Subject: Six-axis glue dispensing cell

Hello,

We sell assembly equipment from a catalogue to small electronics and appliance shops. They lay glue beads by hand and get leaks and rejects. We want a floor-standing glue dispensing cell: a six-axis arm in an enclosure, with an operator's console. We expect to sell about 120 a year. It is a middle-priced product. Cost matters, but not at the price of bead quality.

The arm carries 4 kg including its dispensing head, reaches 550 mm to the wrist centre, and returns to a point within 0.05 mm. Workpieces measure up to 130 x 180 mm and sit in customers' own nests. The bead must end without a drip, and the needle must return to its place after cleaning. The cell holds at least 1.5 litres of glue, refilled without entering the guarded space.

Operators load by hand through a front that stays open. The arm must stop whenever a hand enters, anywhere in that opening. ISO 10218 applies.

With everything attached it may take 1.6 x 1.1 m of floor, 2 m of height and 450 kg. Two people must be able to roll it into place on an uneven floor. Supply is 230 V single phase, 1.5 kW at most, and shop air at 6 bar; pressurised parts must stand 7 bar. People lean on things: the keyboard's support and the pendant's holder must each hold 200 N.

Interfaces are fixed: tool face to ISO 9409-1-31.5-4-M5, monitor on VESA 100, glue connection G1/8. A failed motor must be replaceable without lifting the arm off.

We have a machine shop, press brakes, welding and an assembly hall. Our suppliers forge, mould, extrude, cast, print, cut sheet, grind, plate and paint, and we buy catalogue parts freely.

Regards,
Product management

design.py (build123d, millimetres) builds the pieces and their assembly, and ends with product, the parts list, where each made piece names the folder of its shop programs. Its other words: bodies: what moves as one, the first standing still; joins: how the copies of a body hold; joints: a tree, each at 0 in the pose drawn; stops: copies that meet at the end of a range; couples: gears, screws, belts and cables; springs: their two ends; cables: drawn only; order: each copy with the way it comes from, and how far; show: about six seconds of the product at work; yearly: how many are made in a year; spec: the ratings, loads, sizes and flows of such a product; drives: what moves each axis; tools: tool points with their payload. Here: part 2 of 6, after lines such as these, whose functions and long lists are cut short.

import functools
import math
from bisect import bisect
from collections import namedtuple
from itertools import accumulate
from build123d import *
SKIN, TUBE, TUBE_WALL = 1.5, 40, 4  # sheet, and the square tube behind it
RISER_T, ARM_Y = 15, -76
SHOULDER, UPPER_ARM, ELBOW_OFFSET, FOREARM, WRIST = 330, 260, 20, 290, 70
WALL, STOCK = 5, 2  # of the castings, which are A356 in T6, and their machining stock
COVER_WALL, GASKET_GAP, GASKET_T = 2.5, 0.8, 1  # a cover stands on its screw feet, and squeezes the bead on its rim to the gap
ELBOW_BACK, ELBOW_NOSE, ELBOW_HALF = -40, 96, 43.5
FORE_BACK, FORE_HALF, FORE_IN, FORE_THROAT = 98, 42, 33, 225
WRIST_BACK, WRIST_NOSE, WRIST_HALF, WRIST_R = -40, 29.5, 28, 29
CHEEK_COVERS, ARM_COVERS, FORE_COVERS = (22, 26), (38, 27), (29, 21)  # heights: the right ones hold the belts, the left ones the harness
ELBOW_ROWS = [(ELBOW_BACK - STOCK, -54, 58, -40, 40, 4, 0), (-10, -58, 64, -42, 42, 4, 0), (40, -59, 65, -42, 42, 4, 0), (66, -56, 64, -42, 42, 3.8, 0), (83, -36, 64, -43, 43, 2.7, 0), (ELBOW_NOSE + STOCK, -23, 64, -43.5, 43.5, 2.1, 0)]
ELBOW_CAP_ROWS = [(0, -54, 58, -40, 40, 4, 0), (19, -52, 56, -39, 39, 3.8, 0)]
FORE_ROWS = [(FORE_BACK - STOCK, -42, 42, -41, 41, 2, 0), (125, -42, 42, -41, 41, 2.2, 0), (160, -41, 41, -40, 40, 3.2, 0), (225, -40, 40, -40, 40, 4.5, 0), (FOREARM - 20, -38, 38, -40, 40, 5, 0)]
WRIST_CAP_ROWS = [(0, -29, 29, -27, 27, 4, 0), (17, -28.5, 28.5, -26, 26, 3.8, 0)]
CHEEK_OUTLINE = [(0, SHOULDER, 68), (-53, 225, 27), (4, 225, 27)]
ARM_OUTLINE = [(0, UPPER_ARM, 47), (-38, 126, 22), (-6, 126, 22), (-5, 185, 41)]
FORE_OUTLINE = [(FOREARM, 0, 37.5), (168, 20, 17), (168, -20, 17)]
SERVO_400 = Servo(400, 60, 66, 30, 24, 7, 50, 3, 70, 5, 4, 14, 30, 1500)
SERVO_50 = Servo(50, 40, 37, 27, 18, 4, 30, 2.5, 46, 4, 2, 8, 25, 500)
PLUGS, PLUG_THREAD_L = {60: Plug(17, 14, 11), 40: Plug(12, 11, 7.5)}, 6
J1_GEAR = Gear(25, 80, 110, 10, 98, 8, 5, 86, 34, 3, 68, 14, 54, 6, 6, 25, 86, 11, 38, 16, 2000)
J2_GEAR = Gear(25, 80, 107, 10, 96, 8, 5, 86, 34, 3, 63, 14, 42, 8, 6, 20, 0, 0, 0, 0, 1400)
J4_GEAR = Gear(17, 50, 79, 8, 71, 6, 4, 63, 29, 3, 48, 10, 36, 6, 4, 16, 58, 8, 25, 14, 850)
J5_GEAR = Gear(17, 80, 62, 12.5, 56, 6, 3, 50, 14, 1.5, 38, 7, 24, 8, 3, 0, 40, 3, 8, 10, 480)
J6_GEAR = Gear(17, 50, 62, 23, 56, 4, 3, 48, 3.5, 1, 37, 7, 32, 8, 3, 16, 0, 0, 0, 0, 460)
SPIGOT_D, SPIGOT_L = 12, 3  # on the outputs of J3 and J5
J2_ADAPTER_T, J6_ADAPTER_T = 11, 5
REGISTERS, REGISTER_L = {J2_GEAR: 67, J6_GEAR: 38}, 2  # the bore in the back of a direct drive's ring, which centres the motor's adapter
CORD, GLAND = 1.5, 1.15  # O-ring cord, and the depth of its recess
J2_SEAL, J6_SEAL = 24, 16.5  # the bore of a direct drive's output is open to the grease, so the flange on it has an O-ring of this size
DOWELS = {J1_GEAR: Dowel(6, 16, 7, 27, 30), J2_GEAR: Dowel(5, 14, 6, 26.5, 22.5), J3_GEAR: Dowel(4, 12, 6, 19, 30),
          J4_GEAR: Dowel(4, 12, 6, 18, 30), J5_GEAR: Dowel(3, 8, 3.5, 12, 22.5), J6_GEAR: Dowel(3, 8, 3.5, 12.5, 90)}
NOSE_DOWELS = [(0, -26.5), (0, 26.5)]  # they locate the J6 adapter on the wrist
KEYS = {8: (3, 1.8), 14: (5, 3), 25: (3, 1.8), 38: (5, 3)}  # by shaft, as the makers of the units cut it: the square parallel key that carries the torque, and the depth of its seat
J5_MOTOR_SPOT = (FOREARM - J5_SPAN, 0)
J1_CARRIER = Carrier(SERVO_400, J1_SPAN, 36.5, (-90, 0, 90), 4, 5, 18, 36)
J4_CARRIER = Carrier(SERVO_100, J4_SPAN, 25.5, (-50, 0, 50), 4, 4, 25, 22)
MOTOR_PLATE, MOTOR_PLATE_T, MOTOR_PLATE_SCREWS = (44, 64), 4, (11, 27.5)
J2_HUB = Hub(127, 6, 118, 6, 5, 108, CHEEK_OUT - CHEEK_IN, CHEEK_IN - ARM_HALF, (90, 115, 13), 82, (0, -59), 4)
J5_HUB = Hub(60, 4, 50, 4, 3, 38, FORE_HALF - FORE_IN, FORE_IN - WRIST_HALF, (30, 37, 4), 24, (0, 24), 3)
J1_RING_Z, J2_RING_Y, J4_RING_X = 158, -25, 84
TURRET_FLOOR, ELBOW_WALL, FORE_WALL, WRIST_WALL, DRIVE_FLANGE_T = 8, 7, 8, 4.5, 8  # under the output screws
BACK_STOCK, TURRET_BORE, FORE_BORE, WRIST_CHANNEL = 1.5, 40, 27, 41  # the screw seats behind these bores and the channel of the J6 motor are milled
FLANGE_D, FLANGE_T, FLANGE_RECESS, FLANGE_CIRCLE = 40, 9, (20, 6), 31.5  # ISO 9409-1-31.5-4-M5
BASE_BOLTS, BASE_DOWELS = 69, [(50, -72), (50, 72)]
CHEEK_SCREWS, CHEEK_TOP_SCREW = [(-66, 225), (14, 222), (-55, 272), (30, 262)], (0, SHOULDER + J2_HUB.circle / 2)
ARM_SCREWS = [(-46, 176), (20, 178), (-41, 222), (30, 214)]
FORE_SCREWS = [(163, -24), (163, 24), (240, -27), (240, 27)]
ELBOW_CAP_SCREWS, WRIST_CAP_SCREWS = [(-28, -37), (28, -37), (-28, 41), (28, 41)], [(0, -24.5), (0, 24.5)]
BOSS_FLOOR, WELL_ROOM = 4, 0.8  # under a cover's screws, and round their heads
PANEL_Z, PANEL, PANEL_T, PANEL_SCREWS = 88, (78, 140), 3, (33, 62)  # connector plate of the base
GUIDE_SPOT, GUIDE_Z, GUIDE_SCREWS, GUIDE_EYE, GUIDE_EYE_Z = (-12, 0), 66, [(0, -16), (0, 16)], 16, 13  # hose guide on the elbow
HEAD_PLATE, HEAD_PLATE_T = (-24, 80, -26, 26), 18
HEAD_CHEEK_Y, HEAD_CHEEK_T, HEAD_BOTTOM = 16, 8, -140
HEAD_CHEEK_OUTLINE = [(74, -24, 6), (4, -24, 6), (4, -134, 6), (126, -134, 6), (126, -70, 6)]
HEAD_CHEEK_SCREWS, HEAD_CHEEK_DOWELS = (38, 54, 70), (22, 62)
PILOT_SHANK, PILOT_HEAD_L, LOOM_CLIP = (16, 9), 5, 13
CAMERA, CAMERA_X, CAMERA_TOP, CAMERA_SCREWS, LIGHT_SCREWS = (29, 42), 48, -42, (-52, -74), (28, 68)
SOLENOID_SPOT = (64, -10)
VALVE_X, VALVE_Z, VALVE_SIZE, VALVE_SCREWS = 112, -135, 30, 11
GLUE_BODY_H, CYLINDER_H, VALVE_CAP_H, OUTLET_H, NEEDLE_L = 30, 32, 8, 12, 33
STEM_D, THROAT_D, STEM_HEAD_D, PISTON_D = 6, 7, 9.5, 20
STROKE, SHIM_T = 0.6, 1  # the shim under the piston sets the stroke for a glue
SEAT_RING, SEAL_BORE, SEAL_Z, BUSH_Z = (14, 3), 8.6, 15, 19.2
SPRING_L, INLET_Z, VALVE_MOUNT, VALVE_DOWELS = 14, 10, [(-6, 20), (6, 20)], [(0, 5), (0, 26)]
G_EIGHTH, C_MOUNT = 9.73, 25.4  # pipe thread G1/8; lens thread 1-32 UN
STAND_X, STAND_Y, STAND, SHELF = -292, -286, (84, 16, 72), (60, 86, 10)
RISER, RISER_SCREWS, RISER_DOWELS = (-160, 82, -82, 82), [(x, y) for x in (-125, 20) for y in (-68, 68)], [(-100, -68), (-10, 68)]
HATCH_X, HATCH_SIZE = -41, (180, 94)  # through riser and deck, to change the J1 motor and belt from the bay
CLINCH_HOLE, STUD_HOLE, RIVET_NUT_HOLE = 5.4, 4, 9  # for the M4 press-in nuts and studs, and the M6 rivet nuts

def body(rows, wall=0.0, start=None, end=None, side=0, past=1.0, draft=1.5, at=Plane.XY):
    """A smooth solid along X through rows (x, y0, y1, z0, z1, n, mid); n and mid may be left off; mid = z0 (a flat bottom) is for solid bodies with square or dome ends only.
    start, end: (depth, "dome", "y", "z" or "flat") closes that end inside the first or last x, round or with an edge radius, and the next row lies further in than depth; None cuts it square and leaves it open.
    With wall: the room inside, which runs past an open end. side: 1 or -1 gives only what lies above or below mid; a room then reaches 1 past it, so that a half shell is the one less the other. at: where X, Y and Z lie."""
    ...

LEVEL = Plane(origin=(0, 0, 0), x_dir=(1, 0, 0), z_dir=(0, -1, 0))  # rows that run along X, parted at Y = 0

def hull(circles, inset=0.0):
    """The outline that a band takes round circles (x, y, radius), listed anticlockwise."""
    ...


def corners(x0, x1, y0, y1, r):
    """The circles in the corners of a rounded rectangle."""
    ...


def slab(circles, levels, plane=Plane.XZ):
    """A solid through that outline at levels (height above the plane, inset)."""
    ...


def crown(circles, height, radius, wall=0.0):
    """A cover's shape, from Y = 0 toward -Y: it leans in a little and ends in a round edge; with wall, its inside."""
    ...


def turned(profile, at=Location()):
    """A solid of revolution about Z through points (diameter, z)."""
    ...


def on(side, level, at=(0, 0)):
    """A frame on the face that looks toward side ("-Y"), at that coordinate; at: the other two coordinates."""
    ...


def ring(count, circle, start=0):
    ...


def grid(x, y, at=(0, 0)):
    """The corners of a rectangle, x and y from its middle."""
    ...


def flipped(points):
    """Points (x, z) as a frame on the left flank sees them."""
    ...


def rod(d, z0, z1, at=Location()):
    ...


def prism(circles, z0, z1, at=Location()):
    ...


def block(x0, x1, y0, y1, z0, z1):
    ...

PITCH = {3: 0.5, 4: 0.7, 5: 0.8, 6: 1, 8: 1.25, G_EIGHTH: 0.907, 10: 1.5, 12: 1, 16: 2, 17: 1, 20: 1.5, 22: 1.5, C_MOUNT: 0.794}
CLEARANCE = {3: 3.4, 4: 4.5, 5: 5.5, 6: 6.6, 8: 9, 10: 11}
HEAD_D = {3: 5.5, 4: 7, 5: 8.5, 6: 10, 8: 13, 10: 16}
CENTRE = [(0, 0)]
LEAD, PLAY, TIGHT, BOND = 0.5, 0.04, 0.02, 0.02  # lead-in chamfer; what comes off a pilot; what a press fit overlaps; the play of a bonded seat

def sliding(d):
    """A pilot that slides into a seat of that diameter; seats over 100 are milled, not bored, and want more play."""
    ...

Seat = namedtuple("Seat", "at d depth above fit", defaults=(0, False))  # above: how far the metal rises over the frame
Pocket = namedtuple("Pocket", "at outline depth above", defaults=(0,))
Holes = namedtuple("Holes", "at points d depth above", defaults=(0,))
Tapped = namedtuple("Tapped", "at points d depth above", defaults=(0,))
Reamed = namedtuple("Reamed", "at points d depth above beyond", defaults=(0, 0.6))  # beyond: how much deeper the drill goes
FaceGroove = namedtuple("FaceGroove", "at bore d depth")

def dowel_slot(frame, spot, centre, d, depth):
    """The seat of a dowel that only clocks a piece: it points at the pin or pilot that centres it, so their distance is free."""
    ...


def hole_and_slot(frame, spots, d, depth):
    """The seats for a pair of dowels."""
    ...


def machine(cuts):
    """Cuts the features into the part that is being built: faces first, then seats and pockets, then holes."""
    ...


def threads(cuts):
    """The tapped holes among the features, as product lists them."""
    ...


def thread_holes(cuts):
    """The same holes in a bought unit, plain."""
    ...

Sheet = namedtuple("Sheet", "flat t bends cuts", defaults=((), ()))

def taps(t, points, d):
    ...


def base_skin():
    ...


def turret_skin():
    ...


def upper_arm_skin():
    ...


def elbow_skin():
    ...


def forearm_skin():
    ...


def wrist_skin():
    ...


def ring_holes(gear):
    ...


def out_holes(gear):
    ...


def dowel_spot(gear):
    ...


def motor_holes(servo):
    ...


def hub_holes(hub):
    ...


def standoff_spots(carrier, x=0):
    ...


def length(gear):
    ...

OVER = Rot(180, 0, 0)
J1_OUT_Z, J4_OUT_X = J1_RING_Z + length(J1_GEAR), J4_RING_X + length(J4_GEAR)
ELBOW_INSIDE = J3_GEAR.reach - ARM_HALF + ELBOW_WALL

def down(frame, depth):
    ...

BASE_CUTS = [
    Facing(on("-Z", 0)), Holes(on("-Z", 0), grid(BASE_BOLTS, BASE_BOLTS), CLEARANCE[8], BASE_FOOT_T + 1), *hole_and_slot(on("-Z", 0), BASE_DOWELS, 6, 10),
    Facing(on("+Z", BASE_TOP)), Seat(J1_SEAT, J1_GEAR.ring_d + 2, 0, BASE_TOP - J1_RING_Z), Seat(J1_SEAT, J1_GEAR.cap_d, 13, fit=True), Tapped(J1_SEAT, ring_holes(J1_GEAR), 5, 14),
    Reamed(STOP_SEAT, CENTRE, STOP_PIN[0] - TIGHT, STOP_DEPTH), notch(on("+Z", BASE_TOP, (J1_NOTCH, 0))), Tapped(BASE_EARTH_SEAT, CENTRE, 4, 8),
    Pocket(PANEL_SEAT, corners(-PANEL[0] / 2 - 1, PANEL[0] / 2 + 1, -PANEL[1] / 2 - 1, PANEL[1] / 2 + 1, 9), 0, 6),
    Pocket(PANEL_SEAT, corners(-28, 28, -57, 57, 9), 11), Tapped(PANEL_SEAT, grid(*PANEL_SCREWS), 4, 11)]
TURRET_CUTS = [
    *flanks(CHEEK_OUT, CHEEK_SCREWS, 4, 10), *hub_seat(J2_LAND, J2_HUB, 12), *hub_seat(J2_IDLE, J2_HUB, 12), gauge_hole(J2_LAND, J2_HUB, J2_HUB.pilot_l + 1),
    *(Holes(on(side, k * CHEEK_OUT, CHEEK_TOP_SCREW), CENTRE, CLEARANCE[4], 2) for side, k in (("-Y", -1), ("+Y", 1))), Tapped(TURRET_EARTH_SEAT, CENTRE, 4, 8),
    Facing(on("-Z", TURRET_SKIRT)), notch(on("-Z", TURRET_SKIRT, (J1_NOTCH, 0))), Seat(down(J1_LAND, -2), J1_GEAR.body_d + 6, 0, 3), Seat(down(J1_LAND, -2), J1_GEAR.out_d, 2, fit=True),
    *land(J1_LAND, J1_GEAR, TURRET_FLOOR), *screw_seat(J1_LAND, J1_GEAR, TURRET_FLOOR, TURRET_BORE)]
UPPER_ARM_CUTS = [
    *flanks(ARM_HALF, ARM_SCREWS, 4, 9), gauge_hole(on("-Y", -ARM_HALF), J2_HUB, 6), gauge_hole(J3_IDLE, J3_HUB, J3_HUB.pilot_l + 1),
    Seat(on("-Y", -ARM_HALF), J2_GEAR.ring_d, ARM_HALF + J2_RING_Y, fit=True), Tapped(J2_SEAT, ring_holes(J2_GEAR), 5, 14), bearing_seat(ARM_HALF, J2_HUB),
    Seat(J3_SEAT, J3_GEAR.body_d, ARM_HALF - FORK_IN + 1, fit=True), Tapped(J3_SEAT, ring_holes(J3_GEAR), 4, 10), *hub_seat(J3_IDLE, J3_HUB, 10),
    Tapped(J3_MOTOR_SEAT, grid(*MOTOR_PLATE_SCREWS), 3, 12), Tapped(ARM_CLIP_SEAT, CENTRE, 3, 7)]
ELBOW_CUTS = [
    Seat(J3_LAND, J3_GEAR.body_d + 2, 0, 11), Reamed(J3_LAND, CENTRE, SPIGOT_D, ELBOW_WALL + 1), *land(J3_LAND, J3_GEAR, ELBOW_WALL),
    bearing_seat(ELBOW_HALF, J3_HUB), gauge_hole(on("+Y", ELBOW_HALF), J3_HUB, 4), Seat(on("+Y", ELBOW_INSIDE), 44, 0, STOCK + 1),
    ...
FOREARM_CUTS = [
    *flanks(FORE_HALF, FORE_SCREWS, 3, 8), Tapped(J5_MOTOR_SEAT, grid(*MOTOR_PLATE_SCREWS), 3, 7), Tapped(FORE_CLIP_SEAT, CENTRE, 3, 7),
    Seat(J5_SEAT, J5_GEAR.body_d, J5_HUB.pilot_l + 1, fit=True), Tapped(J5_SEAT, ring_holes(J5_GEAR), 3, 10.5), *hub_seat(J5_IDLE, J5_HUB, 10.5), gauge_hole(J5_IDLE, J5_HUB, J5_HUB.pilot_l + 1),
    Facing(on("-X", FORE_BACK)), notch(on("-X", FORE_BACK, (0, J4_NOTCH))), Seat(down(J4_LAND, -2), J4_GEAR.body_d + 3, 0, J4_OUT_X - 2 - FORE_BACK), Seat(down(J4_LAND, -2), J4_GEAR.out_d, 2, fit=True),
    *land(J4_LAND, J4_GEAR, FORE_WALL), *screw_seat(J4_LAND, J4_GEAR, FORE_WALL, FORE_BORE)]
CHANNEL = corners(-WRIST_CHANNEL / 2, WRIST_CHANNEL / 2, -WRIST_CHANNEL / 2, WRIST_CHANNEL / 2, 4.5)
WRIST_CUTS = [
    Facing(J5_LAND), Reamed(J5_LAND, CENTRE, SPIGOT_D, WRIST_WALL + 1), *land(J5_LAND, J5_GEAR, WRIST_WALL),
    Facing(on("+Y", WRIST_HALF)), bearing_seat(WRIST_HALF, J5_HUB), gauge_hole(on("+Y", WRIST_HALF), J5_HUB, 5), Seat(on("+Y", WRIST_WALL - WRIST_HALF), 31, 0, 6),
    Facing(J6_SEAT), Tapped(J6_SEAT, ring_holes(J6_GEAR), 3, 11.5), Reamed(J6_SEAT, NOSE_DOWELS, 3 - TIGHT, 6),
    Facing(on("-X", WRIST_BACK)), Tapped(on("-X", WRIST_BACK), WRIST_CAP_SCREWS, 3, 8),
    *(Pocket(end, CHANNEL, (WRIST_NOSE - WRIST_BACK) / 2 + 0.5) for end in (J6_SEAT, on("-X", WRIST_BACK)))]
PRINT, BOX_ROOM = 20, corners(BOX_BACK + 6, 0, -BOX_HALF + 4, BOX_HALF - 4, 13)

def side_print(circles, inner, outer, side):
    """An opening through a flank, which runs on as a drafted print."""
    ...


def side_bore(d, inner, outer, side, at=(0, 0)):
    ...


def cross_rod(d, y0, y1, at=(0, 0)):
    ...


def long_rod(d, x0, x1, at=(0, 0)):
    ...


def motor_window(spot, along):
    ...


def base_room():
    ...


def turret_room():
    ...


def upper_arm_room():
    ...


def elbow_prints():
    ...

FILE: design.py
@functools.cache
def elbow_room():
    with BuildPart() as room:
        add(body(ELBOW_ROWS, WALL, at=LEVEL))
        add([block(J4_RING_X - 8, 200, -99, 99, -99, 99), cross_rod(70, -60, ELBOW_INSIDE + STOCK), cross_rod(62, 33, 60),
             *(long_rod(12, ELBOW_BACK - 9, ELBOW_BACK + 12, (y * 1.05, z * 1.05)) for y, z in ELBOW_CAP_SCREWS)], mode=Mode.SUBTRACT)
        add([long_rod(J4_GEAR.cap_d - 4, 70, J4_RING_X + 3, (0, ELBOW_OFFSET)), *elbow_prints()])
    return room.part


def forearm_prints():
    x = J5_MOTOR_SPOT[0]
    return [side_print(motor_window(J5_MOTOR_SPOT, "x"), 28, FORE_HALF, -1), side_print([(x + 15, 14, 8), (x - 15, 14, 8), (x - 28, 5, 12), (x - 28, -5, 12), (x - 15, -14, 8), (x + 15, -14, 8)], 28, FORE_HALF, 1),
            side_bore(J5_GEAR.body_d - 4, FORE_IN - 1, FORE_HALF, -1, (FOREARM, 0)), side_bore(J5_HUB.pilot_d - 4, FORE_IN - 1, FORE_HALF, 1, (FOREARM, 0)),
            long_rod(J4_GEAR.body_d - 1, FORE_BACK - STOCK - PRINT, J4_OUT_X - 4)]


@functools.cache
def forearm_room():
    with BuildPart() as room:
        add(body(FORE_ROWS, WALL, at=LEVEL))
        add([block(0, J4_OUT_X + FORE_WALL + BACK_STOCK, -99, 99, -99, 99), block(FORE_THROAT - WALL, 400, -99, 99, -99, 99)], mode=Mode.SUBTRACT)
        add([long_rod(FORE_BORE - 2 * STOCK, J4_OUT_X - 5, J4_OUT_X + 15), long_rod(44, FORE_THROAT - 15, FORE_THROAT + 3), *forearm_prints()])
    return room.part


def wrist_prints():
    return [prism([(x, y, r - STOCK) for x, y, r in CHANNEL], WRIST_BACK - STOCK - PRINT, WRIST_NOSE + STOCK + PRINT, on("+X", 0)), side_bore(J5_HUB.bearing[1] - 3, 15, WRIST_HALF, 1)]


@functools.cache
def wrist_room():
    with BuildPart() as room:
        add(wrist_prints())
    return room.part


# ---------------------------------------------------------------- castings
def make_base():
    with BuildPart() as base:
        add(base_skin())
        add(base_room(), mode=Mode.SUBTRACT)
        machine(BASE_CUTS)
    return base.part


def make_turret():
    with BuildPart() as turret:
        add(turret_skin())
        add(turret_room(), mode=Mode.SUBTRACT)
        machine(TURRET_CUTS)
    return turret.part


def make_upper_arm():
    with BuildPart() as arm:
        add(upper_arm_skin())
        add(upper_arm_room(), mode=Mode.SUBTRACT)
        machine(UPPER_ARM_CUTS)
    return arm.part


def make_elbow():
    with BuildPart() as elbow:
        add(elbow_skin())
        add(elbow_room(), mode=Mode.SUBTRACT)
        machine(ELBOW_CUTS)
    return elbow.part


def make_forearm():
    with BuildPart() as forearm:
        add(forearm_skin())
        add(forearm_room(), mode=Mode.SUBTRACT)
        machine(FOREARM_CUTS)
    return forearm.part


def make_wrist():
    with BuildPart() as wrist:
        add(wrist_skin())
        add(wrist_room(), mode=Mode.SUBTRACT)
        machine(WRIST_CUTS)
    return wrist.part


# ---------------------------------------------------------------- covers
def bosses(spots, screw, height, frame=Location()):
    """Screw bosses (x, y, foot) inside a cover, and their holes with wells for the heads."""
    well = HEAD_D[screw] + WELL_ROOM
    solid = [rod(well + 3, foot, height, frame * Pos(x, y)) for x, y, foot in spots]
    holes = [turned([(0, foot - 1), (CLEARANCE[screw], foot - 1), (CLEARANCE[screw], foot + BOSS_FLOOR), (well, foot + BOSS_FLOOR), (well, 60), (0, 60)], frame * Pos(x, y)) for x, y, foot in spots]
    return solid, holes


def rim_gap(points, screw, frame):
    """What a cover's rim gives up to its gasket: a thin layer, less the feet of the screws."""
    return block(-400, 400, -400, 400, GASKET_GAP - GASKET_T, GASKET_GAP).cut(*(rod(HEAD_D[screw], -1, 2, Pos(p)) for p in points)).moved(frame)


@functools.cache
def side_cover(outline, height, radius, spots, screw, side):
    """A crowned cover on the right (-1) or left flank, its feet on Y = 0."""
    solid, holes = bosses(spots, screw, height - 1.5, Plane.XZ.location)
    outside, inside = crown(outline, height, radius), crown(outline, height, radius, COVER_WALL)
    with BuildPart() as cover:
        add(outside)
        add(inside.cut(*solid), mode=Mode.SUBTRACT)
        add(holes, mode=Mode.SUBTRACT)
        add(rim_gap([spot[:2] for spot in spots], screw, Plane.XZ.location), mode=Mode.SUBTRACT)
        if side > 0:
            mirror(about=Plane.XZ, mode=Mode.REPLACE)
    return cover.part


def make_cheek_cover(side):
    return side_cover(tuple(CHEEK_OUTLINE), CHEEK_COVERS[side > 0], 9, (*((*p, 0) for p in CHEEK_SCREWS), (*CHEEK_TOP_SCREW, J2_HUB.flange_t)), 4, side)


def make_arm_cover(side):
    return side_cover(tuple(ARM_OUTLINE), ARM_COVERS[side > 0], 11, tuple((*p, 0) for p in ARM_SCREWS), 4, side)


def make_forearm_cover(side):
    return side_cover(tuple(FORE_OUTLINE), FORE_COVERS[side > 0], 7, tuple((*p, 0) for p in FORE_SCREWS), 3, side)


def make_side_gasket(outline):
    """As dispensed on the rim, from Y = 0 toward +Y."""
    with BuildPart() as bead:
        with BuildSketch(Plane.XZ):
            add(Face(hull(outline)))
            add(Face(hull(outline, COVER_WALL)), mode=Mode.SUBTRACT)
        extrude(amount=-GASKET_T)
    return bead.part


def end_cap(rows, edge, points, notches=()):
    """A cap that rises along X from X = 0, with wells for its M3 screws; notches open them to the outside."""
    depth = rows[-1][0]
    solid, holes = bosses([(*p, 0) for p in points], 3, depth, on("+X", 0))
    with BuildPart() as cap:
        add(body(rows, end=(edge, "flat"), at=LEVEL))
        add(body(rows, COVER_WALL, end=(edge, "flat"), at=LEVEL).cut(*solid), mode=Mode.SUBTRACT)
        add([*holes, *notches], mode=Mode.SUBTRACT)
        add(rim_gap(points, 3, on("+X", 0)), mode=Mode.SUBTRACT)
    return cap.part


def make_elbow_cap():
    return end_cap(ELBOW_CAP_ROWS, 13, ELBOW_CAP_SCREWS)


def make_wrist_cap():
    # Its screws stand so near the rim that their wells are open notches
    half, depth = (HEAD_D[3] + WELL_ROOM) / 2, WRIST_CAP_ROWS[-1][0]
    notches = [block(BOSS_FLOOR, depth, y - half, y + half, *sorted((z, 2 * z))) for y, z in WRIST_CAP_SCREWS]
    return end_cap(WRIST_CAP_ROWS, 10, WRIST_CAP_SCREWS, notches)


def make_end_gasket(rows, points):
    """As dispensed on the rim of an end cap, round the feet of its screws."""
    layer = [(x, *rows[0][1:]) for x in (GASKET_GAP - GASKET_T, GASKET_GAP)]
    with BuildPart() as bead:
        add(body(layer, at=LEVEL))
        add([body(layer, COVER_WALL, at=LEVEL), *(long_rod(HEAD_D[3], -1, 2, p) for p in points)], mode=Mode.SUBTRACT)
    return bead.part


def make_hose_guide():
    """The loom slides in it, so both mouths are round."""
    with BuildPart() as guide:
        with BuildSketch(Plane.YZ):
            with Locations((0, 2)):
                Rectangle(40, 4)
            with Locations((0, GUIDE_EYE_Z)):
                RectangleRounded(26, 2 * GUIDE_EYE_Z, 8)
                Circle(GUIDE_EYE / 2, mode=Mode.SUBTRACT)
        extrude(amount=6, both=True)
        fillet(guide.edges().filter_by(GeomType.CIRCLE).filter_by(lambda edge: edge.is_closed), 3.5)
        with Locations(*GUIDE_SCREWS):
            Hole(CLEARANCE[3] / 2)
    return guide.part


# ---------------------------------------------------------------- turned pieces of the joints
def hub_profile(hub):
    """Diameters and levels from the flange's outer face down the outside, and back up the bore."""
    fit, float_room = (-PLAY, 0.5) if hub is J2_HUB else (min(TIGHT, hub.bearing[0] / 2000), 0)
    pilot, spigot, width = sliding(hub.pilot_d), hub.bearing[0] + fit, hub.bearing[2]
    shoulder, end = float_room - hub.pilot_l - hub.gap, -hub.pilot_l - hub.gap - width
    collar = round(spigot + (hub.bearing[1] - spigot) * 0.3)
    outside = [(hub.flange_d, hub.flange_t), (hub.flange_d, 0), (pilot, 0), (pilot, LEAD - hub.pilot_l), (pilot - 2 * LEAD, -hub.pilot_l), (collar, -hub.pilot_l), (collar, shoulder), (spigot, shoulder), (spigot, end + LEAD), (spigot - 2 * LEAD, end)]
    mouth = min(pilot - 10, hub.bore + 16)
    return outside, [(hub.bore, end), (hub.bore, -hub.pilot_l + 4), (mouth, -hub.pilot_l + 4 + (mouth - hub.bore) / 2), (mouth, hub.flange_t)]


def flange_cuts(hub):
    face = Pos(0, 0, hub.flange_t)
    return [Holes(face, hub_holes(hub), CLEARANCE[hub.screw], hub.flange_t + 1)]


def gauge_way(hub):
    return Holes(Pos(0, 0, hub.flange_t), [hub.zero], CLEARANCE[hub.pin], hub.flange_t + 1)


def hub_cuts(hub):
    top = CHEEK_TOP_SCREW[1] - SHOULDER
    return [*flange_cuts(hub), Tapped(Pos(0, 0, hub.flange_t), [(0, -top)], 4, 7.5) if hub is J2_HUB else gauge_way(hub)]


def make_hub(hub):
    outside, inside = hub_profile(hub)
    with BuildPart() as part:
        add(turned(outside + inside))
        machine(hub_cuts(hub))
    return part.part


def recess_for(o_ring):
    return o_ring + 2 * CORD + 0.8


# The drive flange ties the J2 output to the turret: a pilot in the cheek, a recess round the output, and in its floor one for the O-ring.
DRIVE_FLANGE = [(0, DRIVE_FLANGE_T), (66, DRIVE_FLANGE_T), (70, J2_HUB.flange_t), (J2_HUB.flange_d, J2_HUB.flange_t), (J2_HUB.flange_d, 0), (sliding(J2_HUB.pilot_d), 0), (sliding(J2_HUB.pilot_d), -2), (sliding(J2_HUB.pilot_d) - 2 * LEAD, -2.5), (J2_GEAR.out_d, -2.5), (J2_GEAR.out_d, 0),
                (recess_for(J2_SEAL), 0), (recess_for(J2_SEAL), GLAND), (0, GLAND)]
DRIVE_FLANGE_CUTS = [*flange_cuts(J2_HUB), gauge_way(J2_HUB), Tapped(Pos(0, 0, J2_HUB.flange_t), [(0, CHEEK_TOP_SCREW[1] - SHOULDER)], 4, 7.5),
                     Holes(Pos(0, 0, DRIVE_FLANGE_T), out_holes(J2_GEAR), CLEARANCE[6], DRIVE_FLANGE_T + 1), dowel_slot(Pos(0, 0, DRIVE_FLANGE_T), *dowel_spot(J2_GEAR), *CENTRE, DOWELS[J2_GEAR].d, DRIVE_FLANGE_T + 0.5)]


def make_drive_flange():
    with BuildPart() as part:
        add(turned(DRIVE_FLANGE))
        machine(DRIVE_FLANGE_CUTS)
    return part.part


# The adapter's spigot centres it in the reducer, and is turned in one chucking with the bore for the motor's pilot.
# An O-ring in each face and the motor's oil seal keep the grease in. The motor's screws are blind at J2, where they lie under the larger ring.
Adapter = namedtuple("Adapter", "gear servo t tap_depth")
J2_ADAPTER, J6_ADAPTER = Adapter(J2_GEAR, SERVO_400, J2_ADAPTER_T, 6.5), Adapter(J6_GEAR, SERVO_50, J6_ADAPTER_T, J6_ADAPTER_T + 2)


def adapter_profile(adapter):
    d, t, pilot = sliding(adapter.gear.ring_d), adapter.t, adapter.servo.pilot
    spigot, top, recess = REGISTERS[adapter.gear] - PLAY / 2, adapter.t + REGISTER_L, recess_for(pilot)
    return ([(spigot - 2 * LEAD, top), (spigot, top - LEAD), (spigot, t), (d, t), (d, LEAD), (d - 2 * LEAD, 0)],
            [(recess, 0), (recess, GLAND), (pilot + 0.6, GLAND), (pilot, GLAND + 0.3), (pilot, top)])


def adapter_cuts(adapter):
    dowels = hole_and_slot(OVER, NOSE_DOWELS, 3, adapter.t + 1) if adapter is J6_ADAPTER else []
    return [Holes(OVER, flipped(ring_holes(adapter.gear)), CLEARANCE[adapter.gear.ring_screw], adapter.t + 1), Tapped(OVER, flipped(motor_holes(adapter.servo)), adapter.servo.screw, adapter.tap_depth), *dowels]


def make_adapter(adapter):
    outside, inside = adapter_profile(adapter)
    with BuildPart() as part:
        add(turned(outside + inside))
        machine(adapter_cuts(adapter))
    return part.part


# The tool flange's face is at z = 0, and its hollow spigot goes up into the J6 output. Its own screws are sunk between the tool's, so that the recess stays free.
TOOL_FLANGE = [(0, FLANGE_T), (8, FLANGE_T), (8, FLANGE_T + 2), (J6_GEAR.centre - PLAY - 0.6, FLANGE_T + 2), (J6_GEAR.centre - PLAY, FLANGE_T + 1.7), (J6_GEAR.centre - PLAY, FLANGE_T),
               (FLANGE_D, FLANGE_T), (FLANGE_D, LEAD), (FLANGE_D - 2 * LEAD, 0), (FLANGE_RECESS[0] + 2 * LEAD, 0), (FLANGE_RECESS[0], LEAD), FLANGE_RECESS, (0, FLANGE_RECESS[1])]
TOOL_HOLES, TOOL_PIN, FLANGE_WELL = ring(4, FLANGE_CIRCLE, 45), (FLANGE_CIRCLE / 2, 0), (6, 4)
TOOL_FLANGE_CUTS = [Tapped(OVER, TOOL_HOLES, 5, FLANGE_T + 2), Reamed(OVER, [TOOL_PIN], 5, FLANGE_T + 1), *(Seat(OVER * Pos(p), *FLANGE_WELL) for p in out_holes(J6_GEAR)),
                    Holes(down(OVER, FLANGE_WELL[1]), out_holes(J6_GEAR), CLEARANCE[3], FLANGE_T - FLANGE_WELL[1] + 1), Reamed(OVER, dowel_spot(J6_GEAR), DOWELS[J6_GEAR].d, FLANGE_T + 1),
                    FaceGroove(Pos(0, 0, FLANGE_T), J6_SEAL, recess_for(J6_SEAL), GLAND)]


def make_tool_flange():
    with BuildPart() as part:
        add(turned(TOOL_FLANGE))
        machine(TOOL_FLANGE_CUTS)
    return part.part


# ---------------------------------------------------------------- plates of the drives
CLIP_REACH, RING_CLIP_REACH, RING_CLIP_H = 14, 33, 12  # from a harness clip's screw to its loop


def carrier_plate(carrier):
    half, ear = carrier.servo.size / 2 + 1, 1.5 * carrier.t
    with BuildSketch() as flat:
        add(Face(hull([*((x, y, ear) for x, y in standoff_spots(carrier, carrier.span)), (4 - half, half - 4, 4), (4 - half, 4 - half, 4)])))
        Circle(carrier.servo.pilot / 2 + 0.2, mode=Mode.SUBTRACT)
        with Locations((carrier.span, 0)):
            Circle(carrier.hole / 2, mode=Mode.SUBTRACT)
        with Locations(*standoff_spots(carrier, carrier.span)):
            SlotCenterToCenter(carrier.t - 1, CLEARANCE[carrier.screw], mode=Mode.SUBTRACT)
    clip = [taps(carrier.t, [(carrier.span - RING_CLIP_REACH, 0)], 3)] if carrier is J1_CARRIER else []
    return Sheet(flat.sketch, carrier.t, cuts=[taps(carrier.t, motor_holes(carrier.servo), carrier.servo.screw), *clip])


def motor_plate():
    with BuildSketch() as flat:
        RectangleRounded(*MOTOR_PLATE, 7)
        Circle(SERVO_50.pilot / 2 + 0.2, mode=Mode.SUBTRACT)
        with Locations(*grid(*MOTOR_PLATE_SCREWS)):
            SlotCenterToCenter(3, CLEARANCE[3], mode=Mode.SUBTRACT)
    return Sheet(flat.sketch, MOTOR_PLATE_T, cuts=[taps(MOTOR_PLATE_T, motor_holes(SERVO_50), SERVO_50.screw)])


SOCKET_SPOT, SOCKET_SCREWS, SOCKET_FOOT, SOCKET_WAY = (0, 12), (20, 41), 5, ((36, 26), (0, 30))  # a surface housing of size 10B, and the opening behind it
BATTERY_BOARD, BATTERY_SPOT, BATTERY_SCREWS, BATTERY_PLUG = (50, 56), (0, -24), (20.5, 23.5), (0, -21)
BOARD_T, BOARD_POST, CELL_Y, HOLDER_HOLES = 1.6, 5, 8, 8.5


def connector_plate():  # bedded in sealant
    with BuildSketch() as flat:
        RectangleRounded(*PANEL, 8)
        with Locations(*grid(*PANEL_SCREWS)):
            Circle(CLEARANCE[4] / 2, mode=Mode.SUBTRACT)
        with Locations(SOCKET_WAY[1]):
            RectangleRounded(*SOCKET_WAY[0], 6, mode=Mode.SUBTRACT)
    return Sheet(flat.sketch, PANEL_T, cuts=[taps(PANEL_T, grid(*SOCKET_SCREWS, SOCKET_SPOT), 4), taps(PANEL_T, grid(*BATTERY_SCREWS, BATTERY_SPOT), 3)])


def make_board(size, screws, *more):
    with BuildPart() as board:
        with BuildSketch():
            Rectangle(*size)
            with Locations(*grid(*screws), *more):
                Circle(1.6, mode=Mode.SUBTRACT)
        extrude(amount=BOARD_T)
    return board.part


# ---------------------------------------------------------------- standard parts
KEY = {3: 2.5, 4: 3, 5: 4, 6: 5, 8: 6, 10: 8}


def hexagon(across, z0, z1):
    return Solid.extrude(Face(Wire.make_polygon([(x, y, z0) for x, y in ring(6, across / math.cos(math.pi / 6))])), (0, 0, z1 - z0))


@functools.cache
def make_screw(standard, d, long):
    shank = [(0, -long), (0.8 * d, -long), (d, 0.1 * d - long)]
    with BuildPart() as screw:
        if standard == "ISO4762":
            add(turned([*shank, (d, 0), (HEAD_D[d], 0), (HEAD_D[d], 0.9 * d), (HEAD_D[d] - 0.2 * d, d), (0, d)]))
            add(hexagon(KEY[d], 0.45 * d, d), mode=Mode.SUBTRACT)
        elif standard == "ISO7380":
            add(turned([*shank, (d, 0), (1.9 * d, 0), (1.9 * d, 0.1 * d), (1.6 * d, 0.35 * d), (0.9 * d, 0.55 * d), (0, 0.55 * d)]))
            add(hexagon(0.62 * d, 0.15 * d, d), mode=Mode.SUBTRACT)
        elif standard == "ISO10642":
            add(turned([*shank, (d, -0.62 * d), (2.24 * d, 0), (0, 0)]))
            add(hexagon(0.6 * d, -0.4 * d, 0), mode=Mode.SUBTRACT)
        elif standard == "ISO4026":
            add(turned([*shank, (d, 0), (0, 0)]))
            add(hexagon(d / 2, -0.4 * d, 0), mode=Mode.SUBTRACT)
        else:
            add(turned([(0, -long), (0.2 * d, -long), (d, 0.8 * d - long), (d, 0), (1.9 * d, 0), (1.9 * d, 0.48 * d), (1.25 * d, 0.83 * d), (0, 0.83 * d)]))
    return screw.part


def revolved(profile):
    with BuildPart() as part:
        add(turned(profile))
    return part.part


def make_nut(d, across, height):
    with BuildPart() as nut:
        add(hexagon(across, 0, height))
        Hole(d / 2)
    return nut.part


def make_washer(bore, d, t):
    return revolved([(bore, 0), (d, 0), (d, t), (bore, t)])


def make_dowel(d, long):
    return revolved([(0, 0), (0.8 * d, 0), (d, 0.1 * d), (d, long - 0.1 * d), (0.8 * d, long), (0, long)])


def make_spring_pin(d, long):
    # Its slot is left off
    return revolved([(d - 3, 0), (d - 1, 0), (d, 1), (d, long - 1), (d - 1, long), (d - 3, long)])


def make_o_ring(bore, cord=CORD):
    with BuildPart() as seal:
        Torus((bore + cord) / 2, cord / 2)
    return seal.part


def make_bearing_ring(hub, outer):
    """From z = 0 up."""
    bore, outside, width = hub.bearing
    middle, band = (bore + outside) / 2, (outside - bore) / 8
    race = [(middle + 0.1 * outer + band * k, width * z) for k, z in ((0, 0), (0, 0.3), (1, 0.5), (0, 0.7), (0, 1))]
    edge = outside if outer else bore
    return revolved([(edge, 0), *race, (edge, width)])


def make_standoff(screw, long, stud):
    """Hexagon standoff from z = 0 up, with its stud below."""
    with BuildPart() as post:
        add([hexagon(HEAD_D[screw], 0, long), rod(screw, -stud, 0)])
        add(rod(screw, max(long - 8, 1), long), mode=Mode.SUBTRACT)
    return post.part


def standoff_threads(screw, long, stud):
    return [*threads([Tapped(Pos(0, 0, long), [(0, 0)], screw, min(8, long - 1))]), {"male": True, "d": screw, "pitch": PITCH[screw], "from": [0, 0, 0], "to": [0, 0, -stud]}]


def make_clinch_nut():
    return revolved([(4, -0.9), (CLINCH_HOLE, -0.9), (CLINCH_HOLE, 0), (7.9, 0), (7.9, 2), (4, 2)])


def make_stud():
    return revolved([(0, 0), (4, 0), (4, 7.5), (3.1, 8), (0, 8)])


RIVET_NUT_L, RIVET_NUT_THREAD = 14.5, 7.5


def make_rivet_nut():
    # As sold, before its shank bulges behind the wall
    start = RIVET_NUT_THREAD - RIVET_NUT_L
    return revolved([(7.4, SKIN), (13, SKIN), (13, 0), (RIVET_NUT_HOLE, 0), (RIVET_NUT_HOLE, -RIVET_NUT_L), (6, -RIVET_NUT_L), (6, start), (7.4, start)])


def make_blanking_plug(hole, wall, lip):
    return revolved([(0, lip), (hole + 5, lip), (hole + 7, 0), (hole, 0), (hole, -wall), (hole + 2, -wall), (hole - 1, -wall - 1.5), (hole - 5, -wall - 1.5), (hole - 5, -0.5), (0, -0.5)])


# ---------------------------------------------------------------- servo motors: the mounting face at z = 0, the shaft up
def flat_of(d):
    """From the axis to the flat on a shaft."""
    return d / 2 - (1 if d == 14 else 0.5)


def key_length(pulley):
    return 10 if pulley.width > 10 else 8


def key_shape(pulley, level=0):
    """A pulley's key, opposite the shaft's flat."""
    (side, depth), half = KEYS[pulley.bore], key_length(pulley) / 2
    return prism([(0, k * (half - side / 2), side / 2) for k in (-1, 1)], 0, side, on("-X", depth - pulley.bore / 2, (0, level)))


def make_key(pulley):
    return unit([key_shape(pulley)])


def socket(servo):
    """The keyed socket in the stator's flank, for phases, earth, brake and encoder."""
    plug = PLUGS[servo.size]
    return Tapped(on("+X", servo.size / 2, (0, plug.inset - servo.stator)), CENTRE, plug.thread, PLUG_THREAD_L + 1.5)


def make_motor_plug(size):
    thread, long, _ = PLUGS[size]
    return revolved([(0, -PLUG_THREAD_L), (thread, -PLUG_THREAD_L), (thread, 0), (thread + 2, 0), (thread + 2, long - 3), (thread - 2, long), (0, long)])

@functools.cache
def make_stator(servo):
    well = HEAD_D[servo.screw] / 2 + 0.6
    with BuildPart() as stator:
        with BuildSketch():
            RectangleRounded(servo.size, servo.size, servo.size / 10)
            with Locations(*motor_holes(servo)):
                Circle(CLEARANCE[servo.screw] / 2, mode=Mode.SUBTRACT)
        extrude(amount=-servo.ear)
        with BuildSketch(Plane.XY.offset(-servo.ear)):
            Rectangle(servo.size, servo.size)
            Rectangle(servo.circle - 2 * well, servo.circle - 2 * well, rotation=45, mode=Mode.INTERSECT)
        extrude(amount=servo.ear - servo.stator)
        add(rod(servo.pilot - PLAY, 0, servo.pilot_l))
        add(turned([(0, 5), (servo.shaft_d + 0.05, 5), (servo.shaft_d + 0.05, -8), (servo.size / 2, -8), (servo.size / 2, -servo.stator), (0, -servo.stator)]), mode=Mode.SUBTRACT)
        add(thread_holes([socket(servo)]), mode=Mode.SUBTRACT)
    return stator.part


def shaft_tap(servo):
    return [Tapped(Pos(0, 0, servo.shaft_l), [(0, 0)], 5 if servo.shaft_d == 14 else 3, 10)]


@functools.cache
def make_rotor(servo, pulley=None, level=0):
    d, core, tail = servo.shaft_d, servo.size / 2 - 1, -servo.stator - servo.brake - 8
    with BuildPart() as rotor:
        add(turned([(0, servo.shaft_l), (d - 1, servo.shaft_l), (d, servo.shaft_l - 0.5), (d, -8.1), (core, -8.1), (core, 0.1 - servo.stator), (d, 0.1 - servo.stator), (d, tail), (0, tail)]))
        add([block(flat_of(d), d, -d, d, servo.pilot_l + 0.5, servo.shaft_l), *thread_holes(shaft_tap(servo))], mode=Mode.SUBTRACT)
        if pulley:
            add(key_shape(pulley, level), mode=Mode.SUBTRACT)
    return rotor.part


@functools.cache
def make_brake(servo):
    top, bore = -servo.stator, servo.shaft_d + 0.05
    return revolved([(bore, top), (servo.size - 6, top), (servo.size - 6, top - servo.brake), (bore, top - servo.brake)])


@functools.cache
def make_encoder(servo):
    top, d = -servo.stator - servo.brake, servo.size / 2 + 14
    return revolved([(servo.shaft_d + 1, top), (d, top), (d, top - servo.encoder + 2), (d - 4, top - servo.encoder), (0, top - servo.encoder), (0, top - 9), (servo.shaft_d + 1, top - 9)])


# ---------------------------------------------------------------- strain wave units
def race(gear, d):
    """The vee of the crossed roller bearing, downward."""
    middle = -(gear.nose + gear.out_t) / 2
    return [(d, middle + 2), (d + 4, middle), (d, middle - 2)]


def cap_taps(gear):
    carrier = {J1_GEAR: J1_CARRIER, J4_GEAR: J4_CARRIER}.get(gear)
    return [Tapped(Pos(0, 0, -length(gear) - gear.cap_t) * OVER, standoff_spots(carrier), carrier.screw, 7)] if carrier else []


def out_taps(gear):
    return [Tapped(Location(), out_holes(gear), gear.out_screw, gear.out_t)]


def make_circular_spline(gear):
    """The rigid ring with the bearing's outer race, and the cap that carries an input shaft."""
    back, bore, body_d = -length(gear), gear.out_d + 0.1, gear.body_d - PLAY
    cap = [(gear.shaft_d + 0.05, back), (gear.shaft_d + 0.05, back - gear.cap_t), (gear.cap_d - PLAY, back - gear.cap_t), (gear.cap_d - PLAY, back)]
    ring_d, register, floor = sliding(gear.ring_d), REGISTERS.get(gear), back + REGISTER_L + 0.5
    rear = [(bore, floor), (register, floor), (register, back + GLAND), (recess_for(register), back + GLAND), (recess_for(register), back)] if register else [(bore, back), *cap]
    with BuildPart() as spline:
        add(turned([(bore, -gear.nose), *race(gear, bore), *rear, (ring_d, back), (ring_d, -gear.reach), (body_d, -gear.reach), (body_d, -gear.nose - LEAD), (body_d - 2 * LEAD, -gear.nose)]))
        add([rod(CLEARANCE[gear.ring_screw], back, -gear.reach, Pos(p)) for p in ring_holes(gear)] + thread_holes(cap_taps(gear)), mode=Mode.SUBTRACT)
        if gear is J6_GEAR:
            add([rod(6.4, -gear.reach - 3.2, 0, Pos(p)) for p in ring_holes(gear)], mode=Mode.SUBTRACT)
    return spline.part


def cup_rim(gear):
    return 1 - length(gear) + REGISTER_L * (gear in REGISTERS)


def dowel_at(gear):
    """The foot of an output's dowel."""
    return Pos(*dowel_spot(gear)[0], DOWELS[gear].proud - DOWELS[gear].long)


def make_flexspline(gear):
    """The output flange with the flexible cup; a hollow unit's carries the sleeve that the harness runs in."""
    d, lip, pin = gear.out_d, cup_rim(gear), DOWELS[gear]
    tail = -length(gear) - gear.cap_t - gear.shaft_l - 2
    if gear.cap_d and gear.centre:
        middle = [(gear.centre + 2, -gear.out_t), (gear.centre + 2, tail), (gear.centre, tail), (gear.centre, 0)]
    elif gear.centre:
        middle = [(gear.centre, -gear.out_t), (gear.centre, 0)]
    else:
        middle = [(0, -gear.out_t), (0, SPIGOT_L), (SPIGOT_D - 1, SPIGOT_L), (SPIGOT_D - PLAY, SPIGOT_L - LEAD), (SPIGOT_D - PLAY, 0)]
    with BuildPart() as cup:
        add(turned([(d - 2 * LEAD, 0), (d - PLAY, -LEAD), *race(gear, d - PLAY), (d - PLAY, lip), (d - 1.6, lip), (d - 1.6, -gear.out_t), *middle]))
        add([*thread_holes(out_taps(gear)), rod(pin.d + BOND, 0, pin.long, dowel_at(gear))], mode=Mode.SUBTRACT)
    return cup.part


def make_wave_generator(gear, adapter=None, pulley=None):
    """With its thin bearing, half a millimetre inside the cup's rim; on an input shaft keyed for that pulley, or bored for the motor's shaft."""
    # The Oldham coupling in the hub of a direct drive is drawn solid
    d, back = gear.out_d - 1.7, cup_rim(gear) + 0.5
    front = back + gear.size / 2
    with BuildPart() as wave:
        if adapter:
            servo = adapter.servo
            end, screw = servo.shaft_l - length(gear) - adapter.t, shaft_tap(servo)[0].d
            add([rod(d, back, front), rod(servo.shaft_d + 6, back, end + 2)])
            add([rod(servo.shaft_d + 0.02, back, end).cut(block(flat_of(servo.shaft_d) + 0.02, d, -d, d, back, end)), rod(CLEARANCE[screw], back, 0)], mode=Mode.SUBTRACT)
        else:
            tail = -length(gear) - gear.cap_t - gear.shaft_l
            add([rod(d, back, front), rod(gear.shaft_d, tail, front), rod(gear.shaft_d + 4, 0.1 - length(gear), front)])
            add([block(flat_of(gear.shaft_d), d, -d, d, tail, tail + gear.shaft_l - 0.5), key_shape(pulley, tail + pulley.width / 2 + 0.5)], mode=Mode.SUBTRACT)
            if gear.centre:
                add(rod(gear.centre + 3, tail, front), mode=Mode.SUBTRACT)
    return wave.part


# ---------------------------------------------------------------- belts and pulleys, about their middle plane
def tip_r(pulley):
    return (pulley.teeth * pulley.pitch / math.pi - {3: 0.76, 5: 1.14}[pulley.pitch]) / 2


def pulley_tap(pulley):
    return [Tapped(on("+X", tip_r(pulley)), [(0, 0)], pulley.screw, tip_r(pulley) - flat_of(pulley.bore))]


@functools.cache
def make_pulley(pulley):
    """The key drives it; the set screw only keeps it from sliding."""
    r, half, (side, depth) = tip_r(pulley), pulley.width / 2, KEYS[pulley.bore]
    with BuildPart() as wheel:
        with BuildSketch():
            Circle(r)
            with PolarLocations(r - pulley.pitch / 10, pulley.teeth):
                Circle(pulley.pitch * 0.3, mode=Mode.SUBTRACT)
        extrude(amount=half, both=True)
        add([rod(2 * r + 4, z, z + 0.8) for z in (-half, half - 0.8)[:pulley.flanges]])
        add([rod(pulley.bore + 0.02, -20, 20), block(depth - side - 0.2 - pulley.bore / 2, 0, -side / 2 - 0.01, side / 2 + 0.01, -20, 20), *thread_holes(pulley_tap(pulley))], mode=Mode.SUBTRACT)
    return wheel.part


def make_belt(first, second, span):
    # Its back, from a pulley at the origin to one along +X
    circles = [(0, 0, tip_r(first)), (span, 0, tip_r(second))]
    with BuildPart() as belt:
        with BuildSketch():
            add(Face(hull(circles, -first.pitch * 0.35)))
            add(Face(hull(circles)), mode=Mode.SUBTRACT)
        extrude(amount=first.belt / 2, both=True)
    return belt.part


def make_clip(size, screw=3):
    """A P-clip on the face Z = 0, with its screw at the origin; the harness runs along Y."""
    loop = lambda wall, half: slab(corners(CLIP_REACH - size / 2 - wall, CLIP_REACH + size / 2 + wall, 1.5 - wall, size + 1.5 + wall, 3 + wall), [(-half, 0), (half, 0)])
    with BuildPart() as clip:
        add([loop(1.5, 4), block(-4, CLIP_REACH, -4, 4, 0, 1.5)])
        add([loop(0, 5), rod(CLEARANCE[screw], 0, 2)], mode=Mode.SUBTRACT)
    return clip.part


def make_ring_clip():
    """It stands off its face, and the harness runs along Z."""
    with BuildPart() as clip:
        add([rod(10, 0, RING_CLIP_H), prism([(0, 0, 5), (RING_CLIP_REACH, 0, 16)], RING_CLIP_H - 4, RING_CLIP_H)])
        add([rod(CLEARANCE[3], 0, RING_CLIP_H), rod(27, 0, RING_CLIP_H, Pos(RING_CLIP_REACH, 0))], mode=Mode.SUBTRACT)
    return clip.part


def make_arm_socket():
    """The housing with its hood, locking lever and gland."""
    housing = [prism(corners(-26, 26, -46.5, 46.5, 5), 0, SOCKET_FOOT), prism(corners(-22.5, 22.5, -36.5, 36.5, 5), 0, 45), block(-25, 25, -20, 20, 34, 54)]
    hood = [prism(corners(-21.5, 21.5, -36, 36, 6), 45, 95), rod(30, 95, 112)]
    return unit(housing + hood, less=[rod(CLEARANCE[4], 0, SOCKET_FOOT, Pos(p)) for p in grid(*SOCKET_SCREWS)])


# ---------------------------------------------------------------- milled pieces: an outline, its bottom and top, and its features
Billet = namedtuple("Billet", "outline bottom top cuts")


def square(size, r=3):
    return corners(-size / 2, size / 2, -size / 2, size / 2, r)


def milled(billet):
    with BuildPart() as part:
        add(prism(billet.outline, billet.bottom, billet.top))
        machine(billet.cuts)
    return part.part


CHEEK_MIDDLE = HEAD_CHEEK_Y + HEAD_CHEEK_T / 2
SOLENOID_SCREWS = [(SOLENOID_SPOT[0] + x, SOLENOID_SPOT[1]) for x in (-8, 8)]
CHEEK_DOWELS, LOOM_CLIP_SEAT = [(x, CHEEK_MIDDLE) for x in HEAD_CHEEK_DOWELS], on("+X", HEAD_PLATE[1], (CLIP_REACH, -HEAD_PLATE_T / 2)) * Rot(0, 0, 180)
HEAD_PLATE_BILLET = Billet(corners(*HEAD_PLATE, 6), -HEAD_PLATE_T, 0, [
    Seat(Location(), PILOT_SHANK[0], PILOT_SHANK[1] + 0.5, fit=True), Reamed(Location(), [TOOL_PIN], 5 - TIGHT, 7), Holes(Location(), TOOL_HOLES, CLEARANCE[5], HEAD_PLATE_T + 1),
    Holes(Location(), [(x, CHEEK_MIDDLE) for x in HEAD_CHEEK_SCREWS], CLEARANCE[4], HEAD_PLATE_T + 1), Holes(Location(), SOLENOID_SCREWS, CLEARANCE[3], HEAD_PLATE_T + 1),
    *hole_and_slot(on("-Z", -HEAD_PLATE_T), flipped(CHEEK_DOWELS), 3, 5), Tapped(LOOM_CLIP_SEAT, CENTRE, 4, 8)])
VALVE_BOLTS, VALVE_PINS = ([(VALVE_X + x, VALVE_Z + z) for x, z in points] for points in (VALVE_MOUNT, VALVE_DOWELS))
HEAD_CHEEK_BILLET = Billet(HEAD_CHEEK_OUTLINE, 0, HEAD_CHEEK_T, [
    Holes(on("+Z", HEAD_CHEEK_T), [(CAMERA_X, z) for z in CAMERA_SCREWS], CLEARANCE[3], HEAD_CHEEK_T + 1), Holes(on("+Z", HEAD_CHEEK_T), VALVE_BOLTS, CLEARANCE[4], HEAD_CHEEK_T + 1),
    Reamed(on("+Z", HEAD_CHEEK_T), VALVE_PINS, 3 - TIGHT, HEAD_CHEEK_T + 1), Reamed(on("+Y", -HEAD_PLATE_T), [(x, -HEAD_CHEEK_T / 2) for x in HEAD_CHEEK_DOWELS], 3 - TIGHT, 6.5),
    Tapped(on("+Y", -HEAD_PLATE_T), [(x, -HEAD_CHEEK_T / 2) for x in HEAD_CHEEK_SCREWS], 4, 10), Tapped(on("-Y", HEAD_BOTTOM), [(x, HEAD_CHEEK_T / 2) for x in LIGHT_SCREWS], 3, 9)])
# The pilot is pressed into the head plate up to its shoulder, and centres it in the recess of the ISO 9409-1 flange.
PILOT_HEAD_D, PILOT_SHANK_D = FLANGE_RECESS[0] - PLAY / 2, PILOT_SHANK[0] + TIGHT
HEAD_PILOT = [(0, -PILOT_SHANK[1]), (PILOT_SHANK_D - 2 * LEAD, -PILOT_SHANK[1]), (PILOT_SHANK_D, LEAD - PILOT_SHANK[1]), (PILOT_SHANK_D, 0), (PILOT_HEAD_D, 0),
              (PILOT_HEAD_D, PILOT_HEAD_L - LEAD), (PILOT_HEAD_D - 2 * LEAD, PILOT_HEAD_L), (0, PILOT_HEAD_L)]

# The suck-back valve, from the underside of its glue body. Air drives the stem down with 188 N; the spring lifts its cone into a PTFE seat with 80 N.
#   The seals are squeezed 12% and fitted with PFPE grease, and drag about 15 N. They lie next to the glue, so that the bush above them runs dry
CORNERS = grid(VALVE_SCREWS, VALVE_SCREWS)
CYLINDER_FLOOR, CYLINDER_TOP = GLUE_BODY_H + 4, GLUE_BODY_H + CYLINDER_H
PISTON_Z, PISTON_H = CYLINDER_FLOOR + SPRING_L, 8
INLET = on("-X", -VALVE_SIZE / 2, (0, INLET_Z))
GLUE_BODY_BILLET = Billet(square(VALVE_SIZE), 0, GLUE_BODY_H, [
    Seat(on("+Z", GLUE_BODY_H), SEAL_BORE, GLUE_BODY_H - SEAL_Z, fit=True), Tapped(on("+Z", GLUE_BODY_H), CORNERS, 3, 8),
    Seat(OVER, *SEAT_RING, fit=True), Holes(down(OVER, SEAT_RING[1]), CENTRE, THROAT_D, SEAL_Z - SEAT_RING[1] + 1), Tapped(OVER, CORNERS, 3, 10), Tapped(INLET, CENTRE, G_EIGHTH, 6.5), Holes(INLET, CENTRE, 4, 12.5),
    Tapped(on("+Y", VALVE_SIZE / 2), flipped(VALVE_MOUNT), 4, 7.5), *hole_and_slot(on("+Y", VALVE_SIZE / 2), flipped(VALVE_DOWELS), 3, 4.5)])
CYLINDER_BILLET = Billet(square(VALVE_SIZE), GLUE_BODY_H, CYLINDER_TOP, [
    Seat(on("+Z", CYLINDER_TOP), PISTON_D, CYLINDER_TOP - CYLINDER_FLOOR, fit=True), Holes(on("+Z", CYLINDER_FLOOR), CENTRE, STEM_D + 0.5, 5),
    Holes(on("+Z", CYLINDER_TOP), CORNERS, CLEARANCE[3], CYLINDER_H + 0.5), Holes(on("-Y", -VALVE_SIZE / 2), [(0, CYLINDER_FLOOR + 4)], 2, 6)])
VALVE_CAP_BILLET = Billet(square(VALVE_SIZE), CYLINDER_TOP, CYLINDER_TOP + VALVE_CAP_H, [
    Holes(on("+Z", CYLINDER_TOP + VALVE_CAP_H), CORNERS, CLEARANCE[3], VALVE_CAP_H + 1), Tapped(on("+Z", CYLINDER_TOP + VALVE_CAP_H), CENTRE, 5, VALVE_CAP_H + 2),
    Seat(on("-Z", CYLINDER_TOP), recess_for(PISTON_D + 1), GLAND)])
OUTLET_BILLET = Billet(square(VALVE_SIZE), -OUTLET_H, 0, [
    Seat(Location(), recess_for(15), GLAND), Seat(Location(), STEM_HEAD_D + 2, 6), Holes(Location(), CORNERS, CLEARANCE[3], OUTLET_H + 1), Tapped(on("-Z", -OUTLET_H), CENTRE, 6, 8.5)])
STEM_TOP = PISTON_Z + PISTON_H - 6
# The seat is a light press fit in the body, and the outlet cap clamps it there; the cone bears on its chamfer.
SEAT_LAND, SEAT_D = THROAT_D + 2 * LEAD, SEAT_RING[0] + 2 * TIGHT
VALVE_SEAT = [(THROAT_D, SEAT_RING[1]), (THROAT_D, LEAD - GLAND), (SEAT_LAND, -GLAND), (SEAT_D, -GLAND), (SEAT_D, SEAT_RING[1])]
STEM_BUSH = [(STEM_D, GLUE_BODY_H), (STEM_D, BUSH_Z), (SEAL_BORE - PLAY, BUSH_Z), (SEAL_BORE - PLAY, GLUE_BODY_H)]
STEM_CONE = [(d, (SEAT_LAND - d) / 2 - GLAND) for d in (STEM_HEAD_D, STEM_D - PLAY)]
STEM = [(0, -4), (STEM_HEAD_D - 1, -4), (STEM_HEAD_D, -3.5), *STEM_CONE, (STEM_D - PLAY, STEM_TOP - 1), (STEM_D - 1, STEM_TOP), (0, STEM_TOP)]
STEM_CUTS = [Tapped(on("+Z", STEM_TOP), CENTRE, 3, 8)]
PISTON_GROOVE = (PISTON_D - 2.65, PISTON_Z + 3, PISTON_Z + 5)
PISTON = [(CLEARANCE[3], PISTON_Z + PISTON_H), (PISTON_D - 0.08, PISTON_Z + PISTON_H), (PISTON_D - 0.08, PISTON_Z), (10, PISTON_Z), (10, CYLINDER_FLOOR + SHIM_T + STROKE), (STEM_D, CYLINDER_FLOOR + SHIM_T + STROKE), (STEM_D, STEM_TOP), (CLEARANCE[3], STEM_TOP)]


def make_stem():
    with BuildPart() as stem:
        add(turned(STEM))
        machine(STEM_CUTS)
    return stem.part


def make_piston():
    root, z0, z1 = PISTON_GROOVE
    with BuildPart() as piston:
        add(turned(PISTON))
        add(turned([(root, z0), (PISTON_D, z0), (PISTON_D, z1), (root, z1)]), mode=Mode.SUBTRACT)
    return piston.part


SPRING_D, SPRING_WIRE, SPRING_COILS, SPRING_FREE = 15, 1.8, 4, 22


def make_valve_spring():
    return revolved([(SPRING_D, 0), (SPRING_D, SPRING_L), (SPRING_D - 2 * SPRING_WIRE, SPRING_L), (SPRING_D - 2 * SPRING_WIRE, 0)])


def unit(solids, taps=(), less=()):
    """A bought unit, from its outside."""
    with BuildPart() as part:
        add(solids)
        if holes := [*thread_holes(taps), *less]:
            add(holes, mode=Mode.SUBTRACT)
    return part.part


def male(d, long):
    return [{"male": True, "d": d, "pitch": PITCH[d], "from": [0, 0, 0], "to": [0, 0, -long]}]


def make_needle():
    return unit([hexagon(10, 0, 6), turned([(0, -5), (6, -5), (6, 1), (8, 1), (8, 13), (5, 14), (2, 20), (1.6, 20), (1.6, NEEDLE_L), (0, NEEDLE_L)])], less=[rod(1, -6, NEEDLE_L), rod(3, -6, 13)])


def make_air_fitting():
    return unit([hexagon(8, 0, 5), rod(5, -4, 1), rod(8, 4, 15)], less=[rod(2.5, -5, 15)])


def make_glue_fitting():
    """An elbow; its branch points along +Y."""
    branch = on("+Y", 0, (0, 11))
    return unit([hexagon(13, 0, 5), rod(G_EIGHTH, -5, 1), rod(11, 4, 17), rod(10, 0, 18, branch)], less=[rod(4, -6, 13), rod(3.8, 0, 18, branch)])


CAMERA_TAPS = [Tapped(on("+Y", CAMERA[0] / 2), [(0, CAMERA_TOP - z) for z in CAMERA_SCREWS], 3, 6), Tapped(on("-Z", -CAMERA[1]), CENTRE, C_MOUNT, 5)]
SOLENOID_TAPS = [Tapped(OVER, [(-8, 0), (8, 0)], 3, 9)]
LIGHT_HOLES = [(x - CAMERA_X, CHEEK_MIDDLE - HEAD_CHEEK_Y + CAMERA[0] / 2) for x in LIGHT_SCREWS]


def make_camera():
    return unit([prism(square(CAMERA[0], 2), -CAMERA[1], 0)], CAMERA_TAPS)


def make_lens():
    return revolved([(0, -4), (C_MOUNT, -4), (C_MOUNT, 0), (28, 0), (28, 46), (23, 46), (22, 43), (0, 42)])


def make_ring_light():
    return unit([turned([(32, 0), (70, 0), (70, -16), (66, -16), (64, -11), (32, -11)])], less=[rod(CLEARANCE[3], -16, 0, Pos(p)) for p in LIGHT_HOLES])


def make_solenoid():
    return unit([prism(corners(-13, 13, -8, 8, 2), 0, 15), prism(corners(-11, 3, -7, 7, 3), 15, 29), rod(8, 15, 23, Pos(8, 0)), rod(8, 0, 8, on("+X", 13, (0, 10)))], SOLENOID_TAPS)


# ---------------------------------------------------------------- on the deck
HATCH = corners(-HATCH_SIZE[0] / 2, HATCH_SIZE[0] / 2, -HATCH_SIZE[1] / 2, HATCH_SIZE[1] / 2, 12)
RISER_BILLET = Billet(corners(*RISER, 12), -RISER_T, 0, [
    Tapped(Location(), grid(BASE_BOLTS, BASE_BOLTS), 8, RISER_T + 3), Reamed(Location(), BASE_DOWELS, 6 - TIGHT, 9), *hole_and_slot(on("-Z", -RISER_T), flipped(RISER_DOWELS), 6, 9), Pocket(Pos(HATCH_X, 0), HATCH, RISER_T + 0.5),
    *(Seat(Pos(p), 14.5, 8.5) for p in RISER_SCREWS), Holes(Pos(0, 0, -8.5), RISER_SCREWS, CLEARANCE[8], 7.5)])
SHELF_X = -16
STAND_FEET, SHELF_SCREWS = [(-28, 0), (28, 0)], [(SHELF_X - 16, 0), (SHELF_X + 16, 0)]
STAND_BILLET = Billet(corners(-STAND[0] / 2, STAND[0] / 2, 0, STAND[2], 2), -STAND[1] / 2, STAND[1] / 2, [Tapped(on("-Y", 0), STAND_FEET, 6, 14), Tapped(on("+Y", STAND[2]), SHELF_SCREWS, 5, 14)])
PURGE_SPOT = (SHELF_X, 48)
SHELF_BILLET = Billet(corners(SHELF_X - SHELF[0] / 2, SHELF_X + SHELF[0] / 2, -STAND[1] / 2, SHELF[1] - STAND[1] / 2, 4), 0, SHELF[2], [
    Seat(on("+Z", SHELF[2], PURGE_SPOT), 40, 6), *(Seat(on("+Z", SHELF[2], p), 9.5, 5.2) for p in SHELF_SCREWS), Holes(on("+Z", SHELF[2] - 5.2), SHELF_SCREWS, CLEARANCE[5], 6)])
RESERVOIR_SCREWS = ring(3, 150, 90)
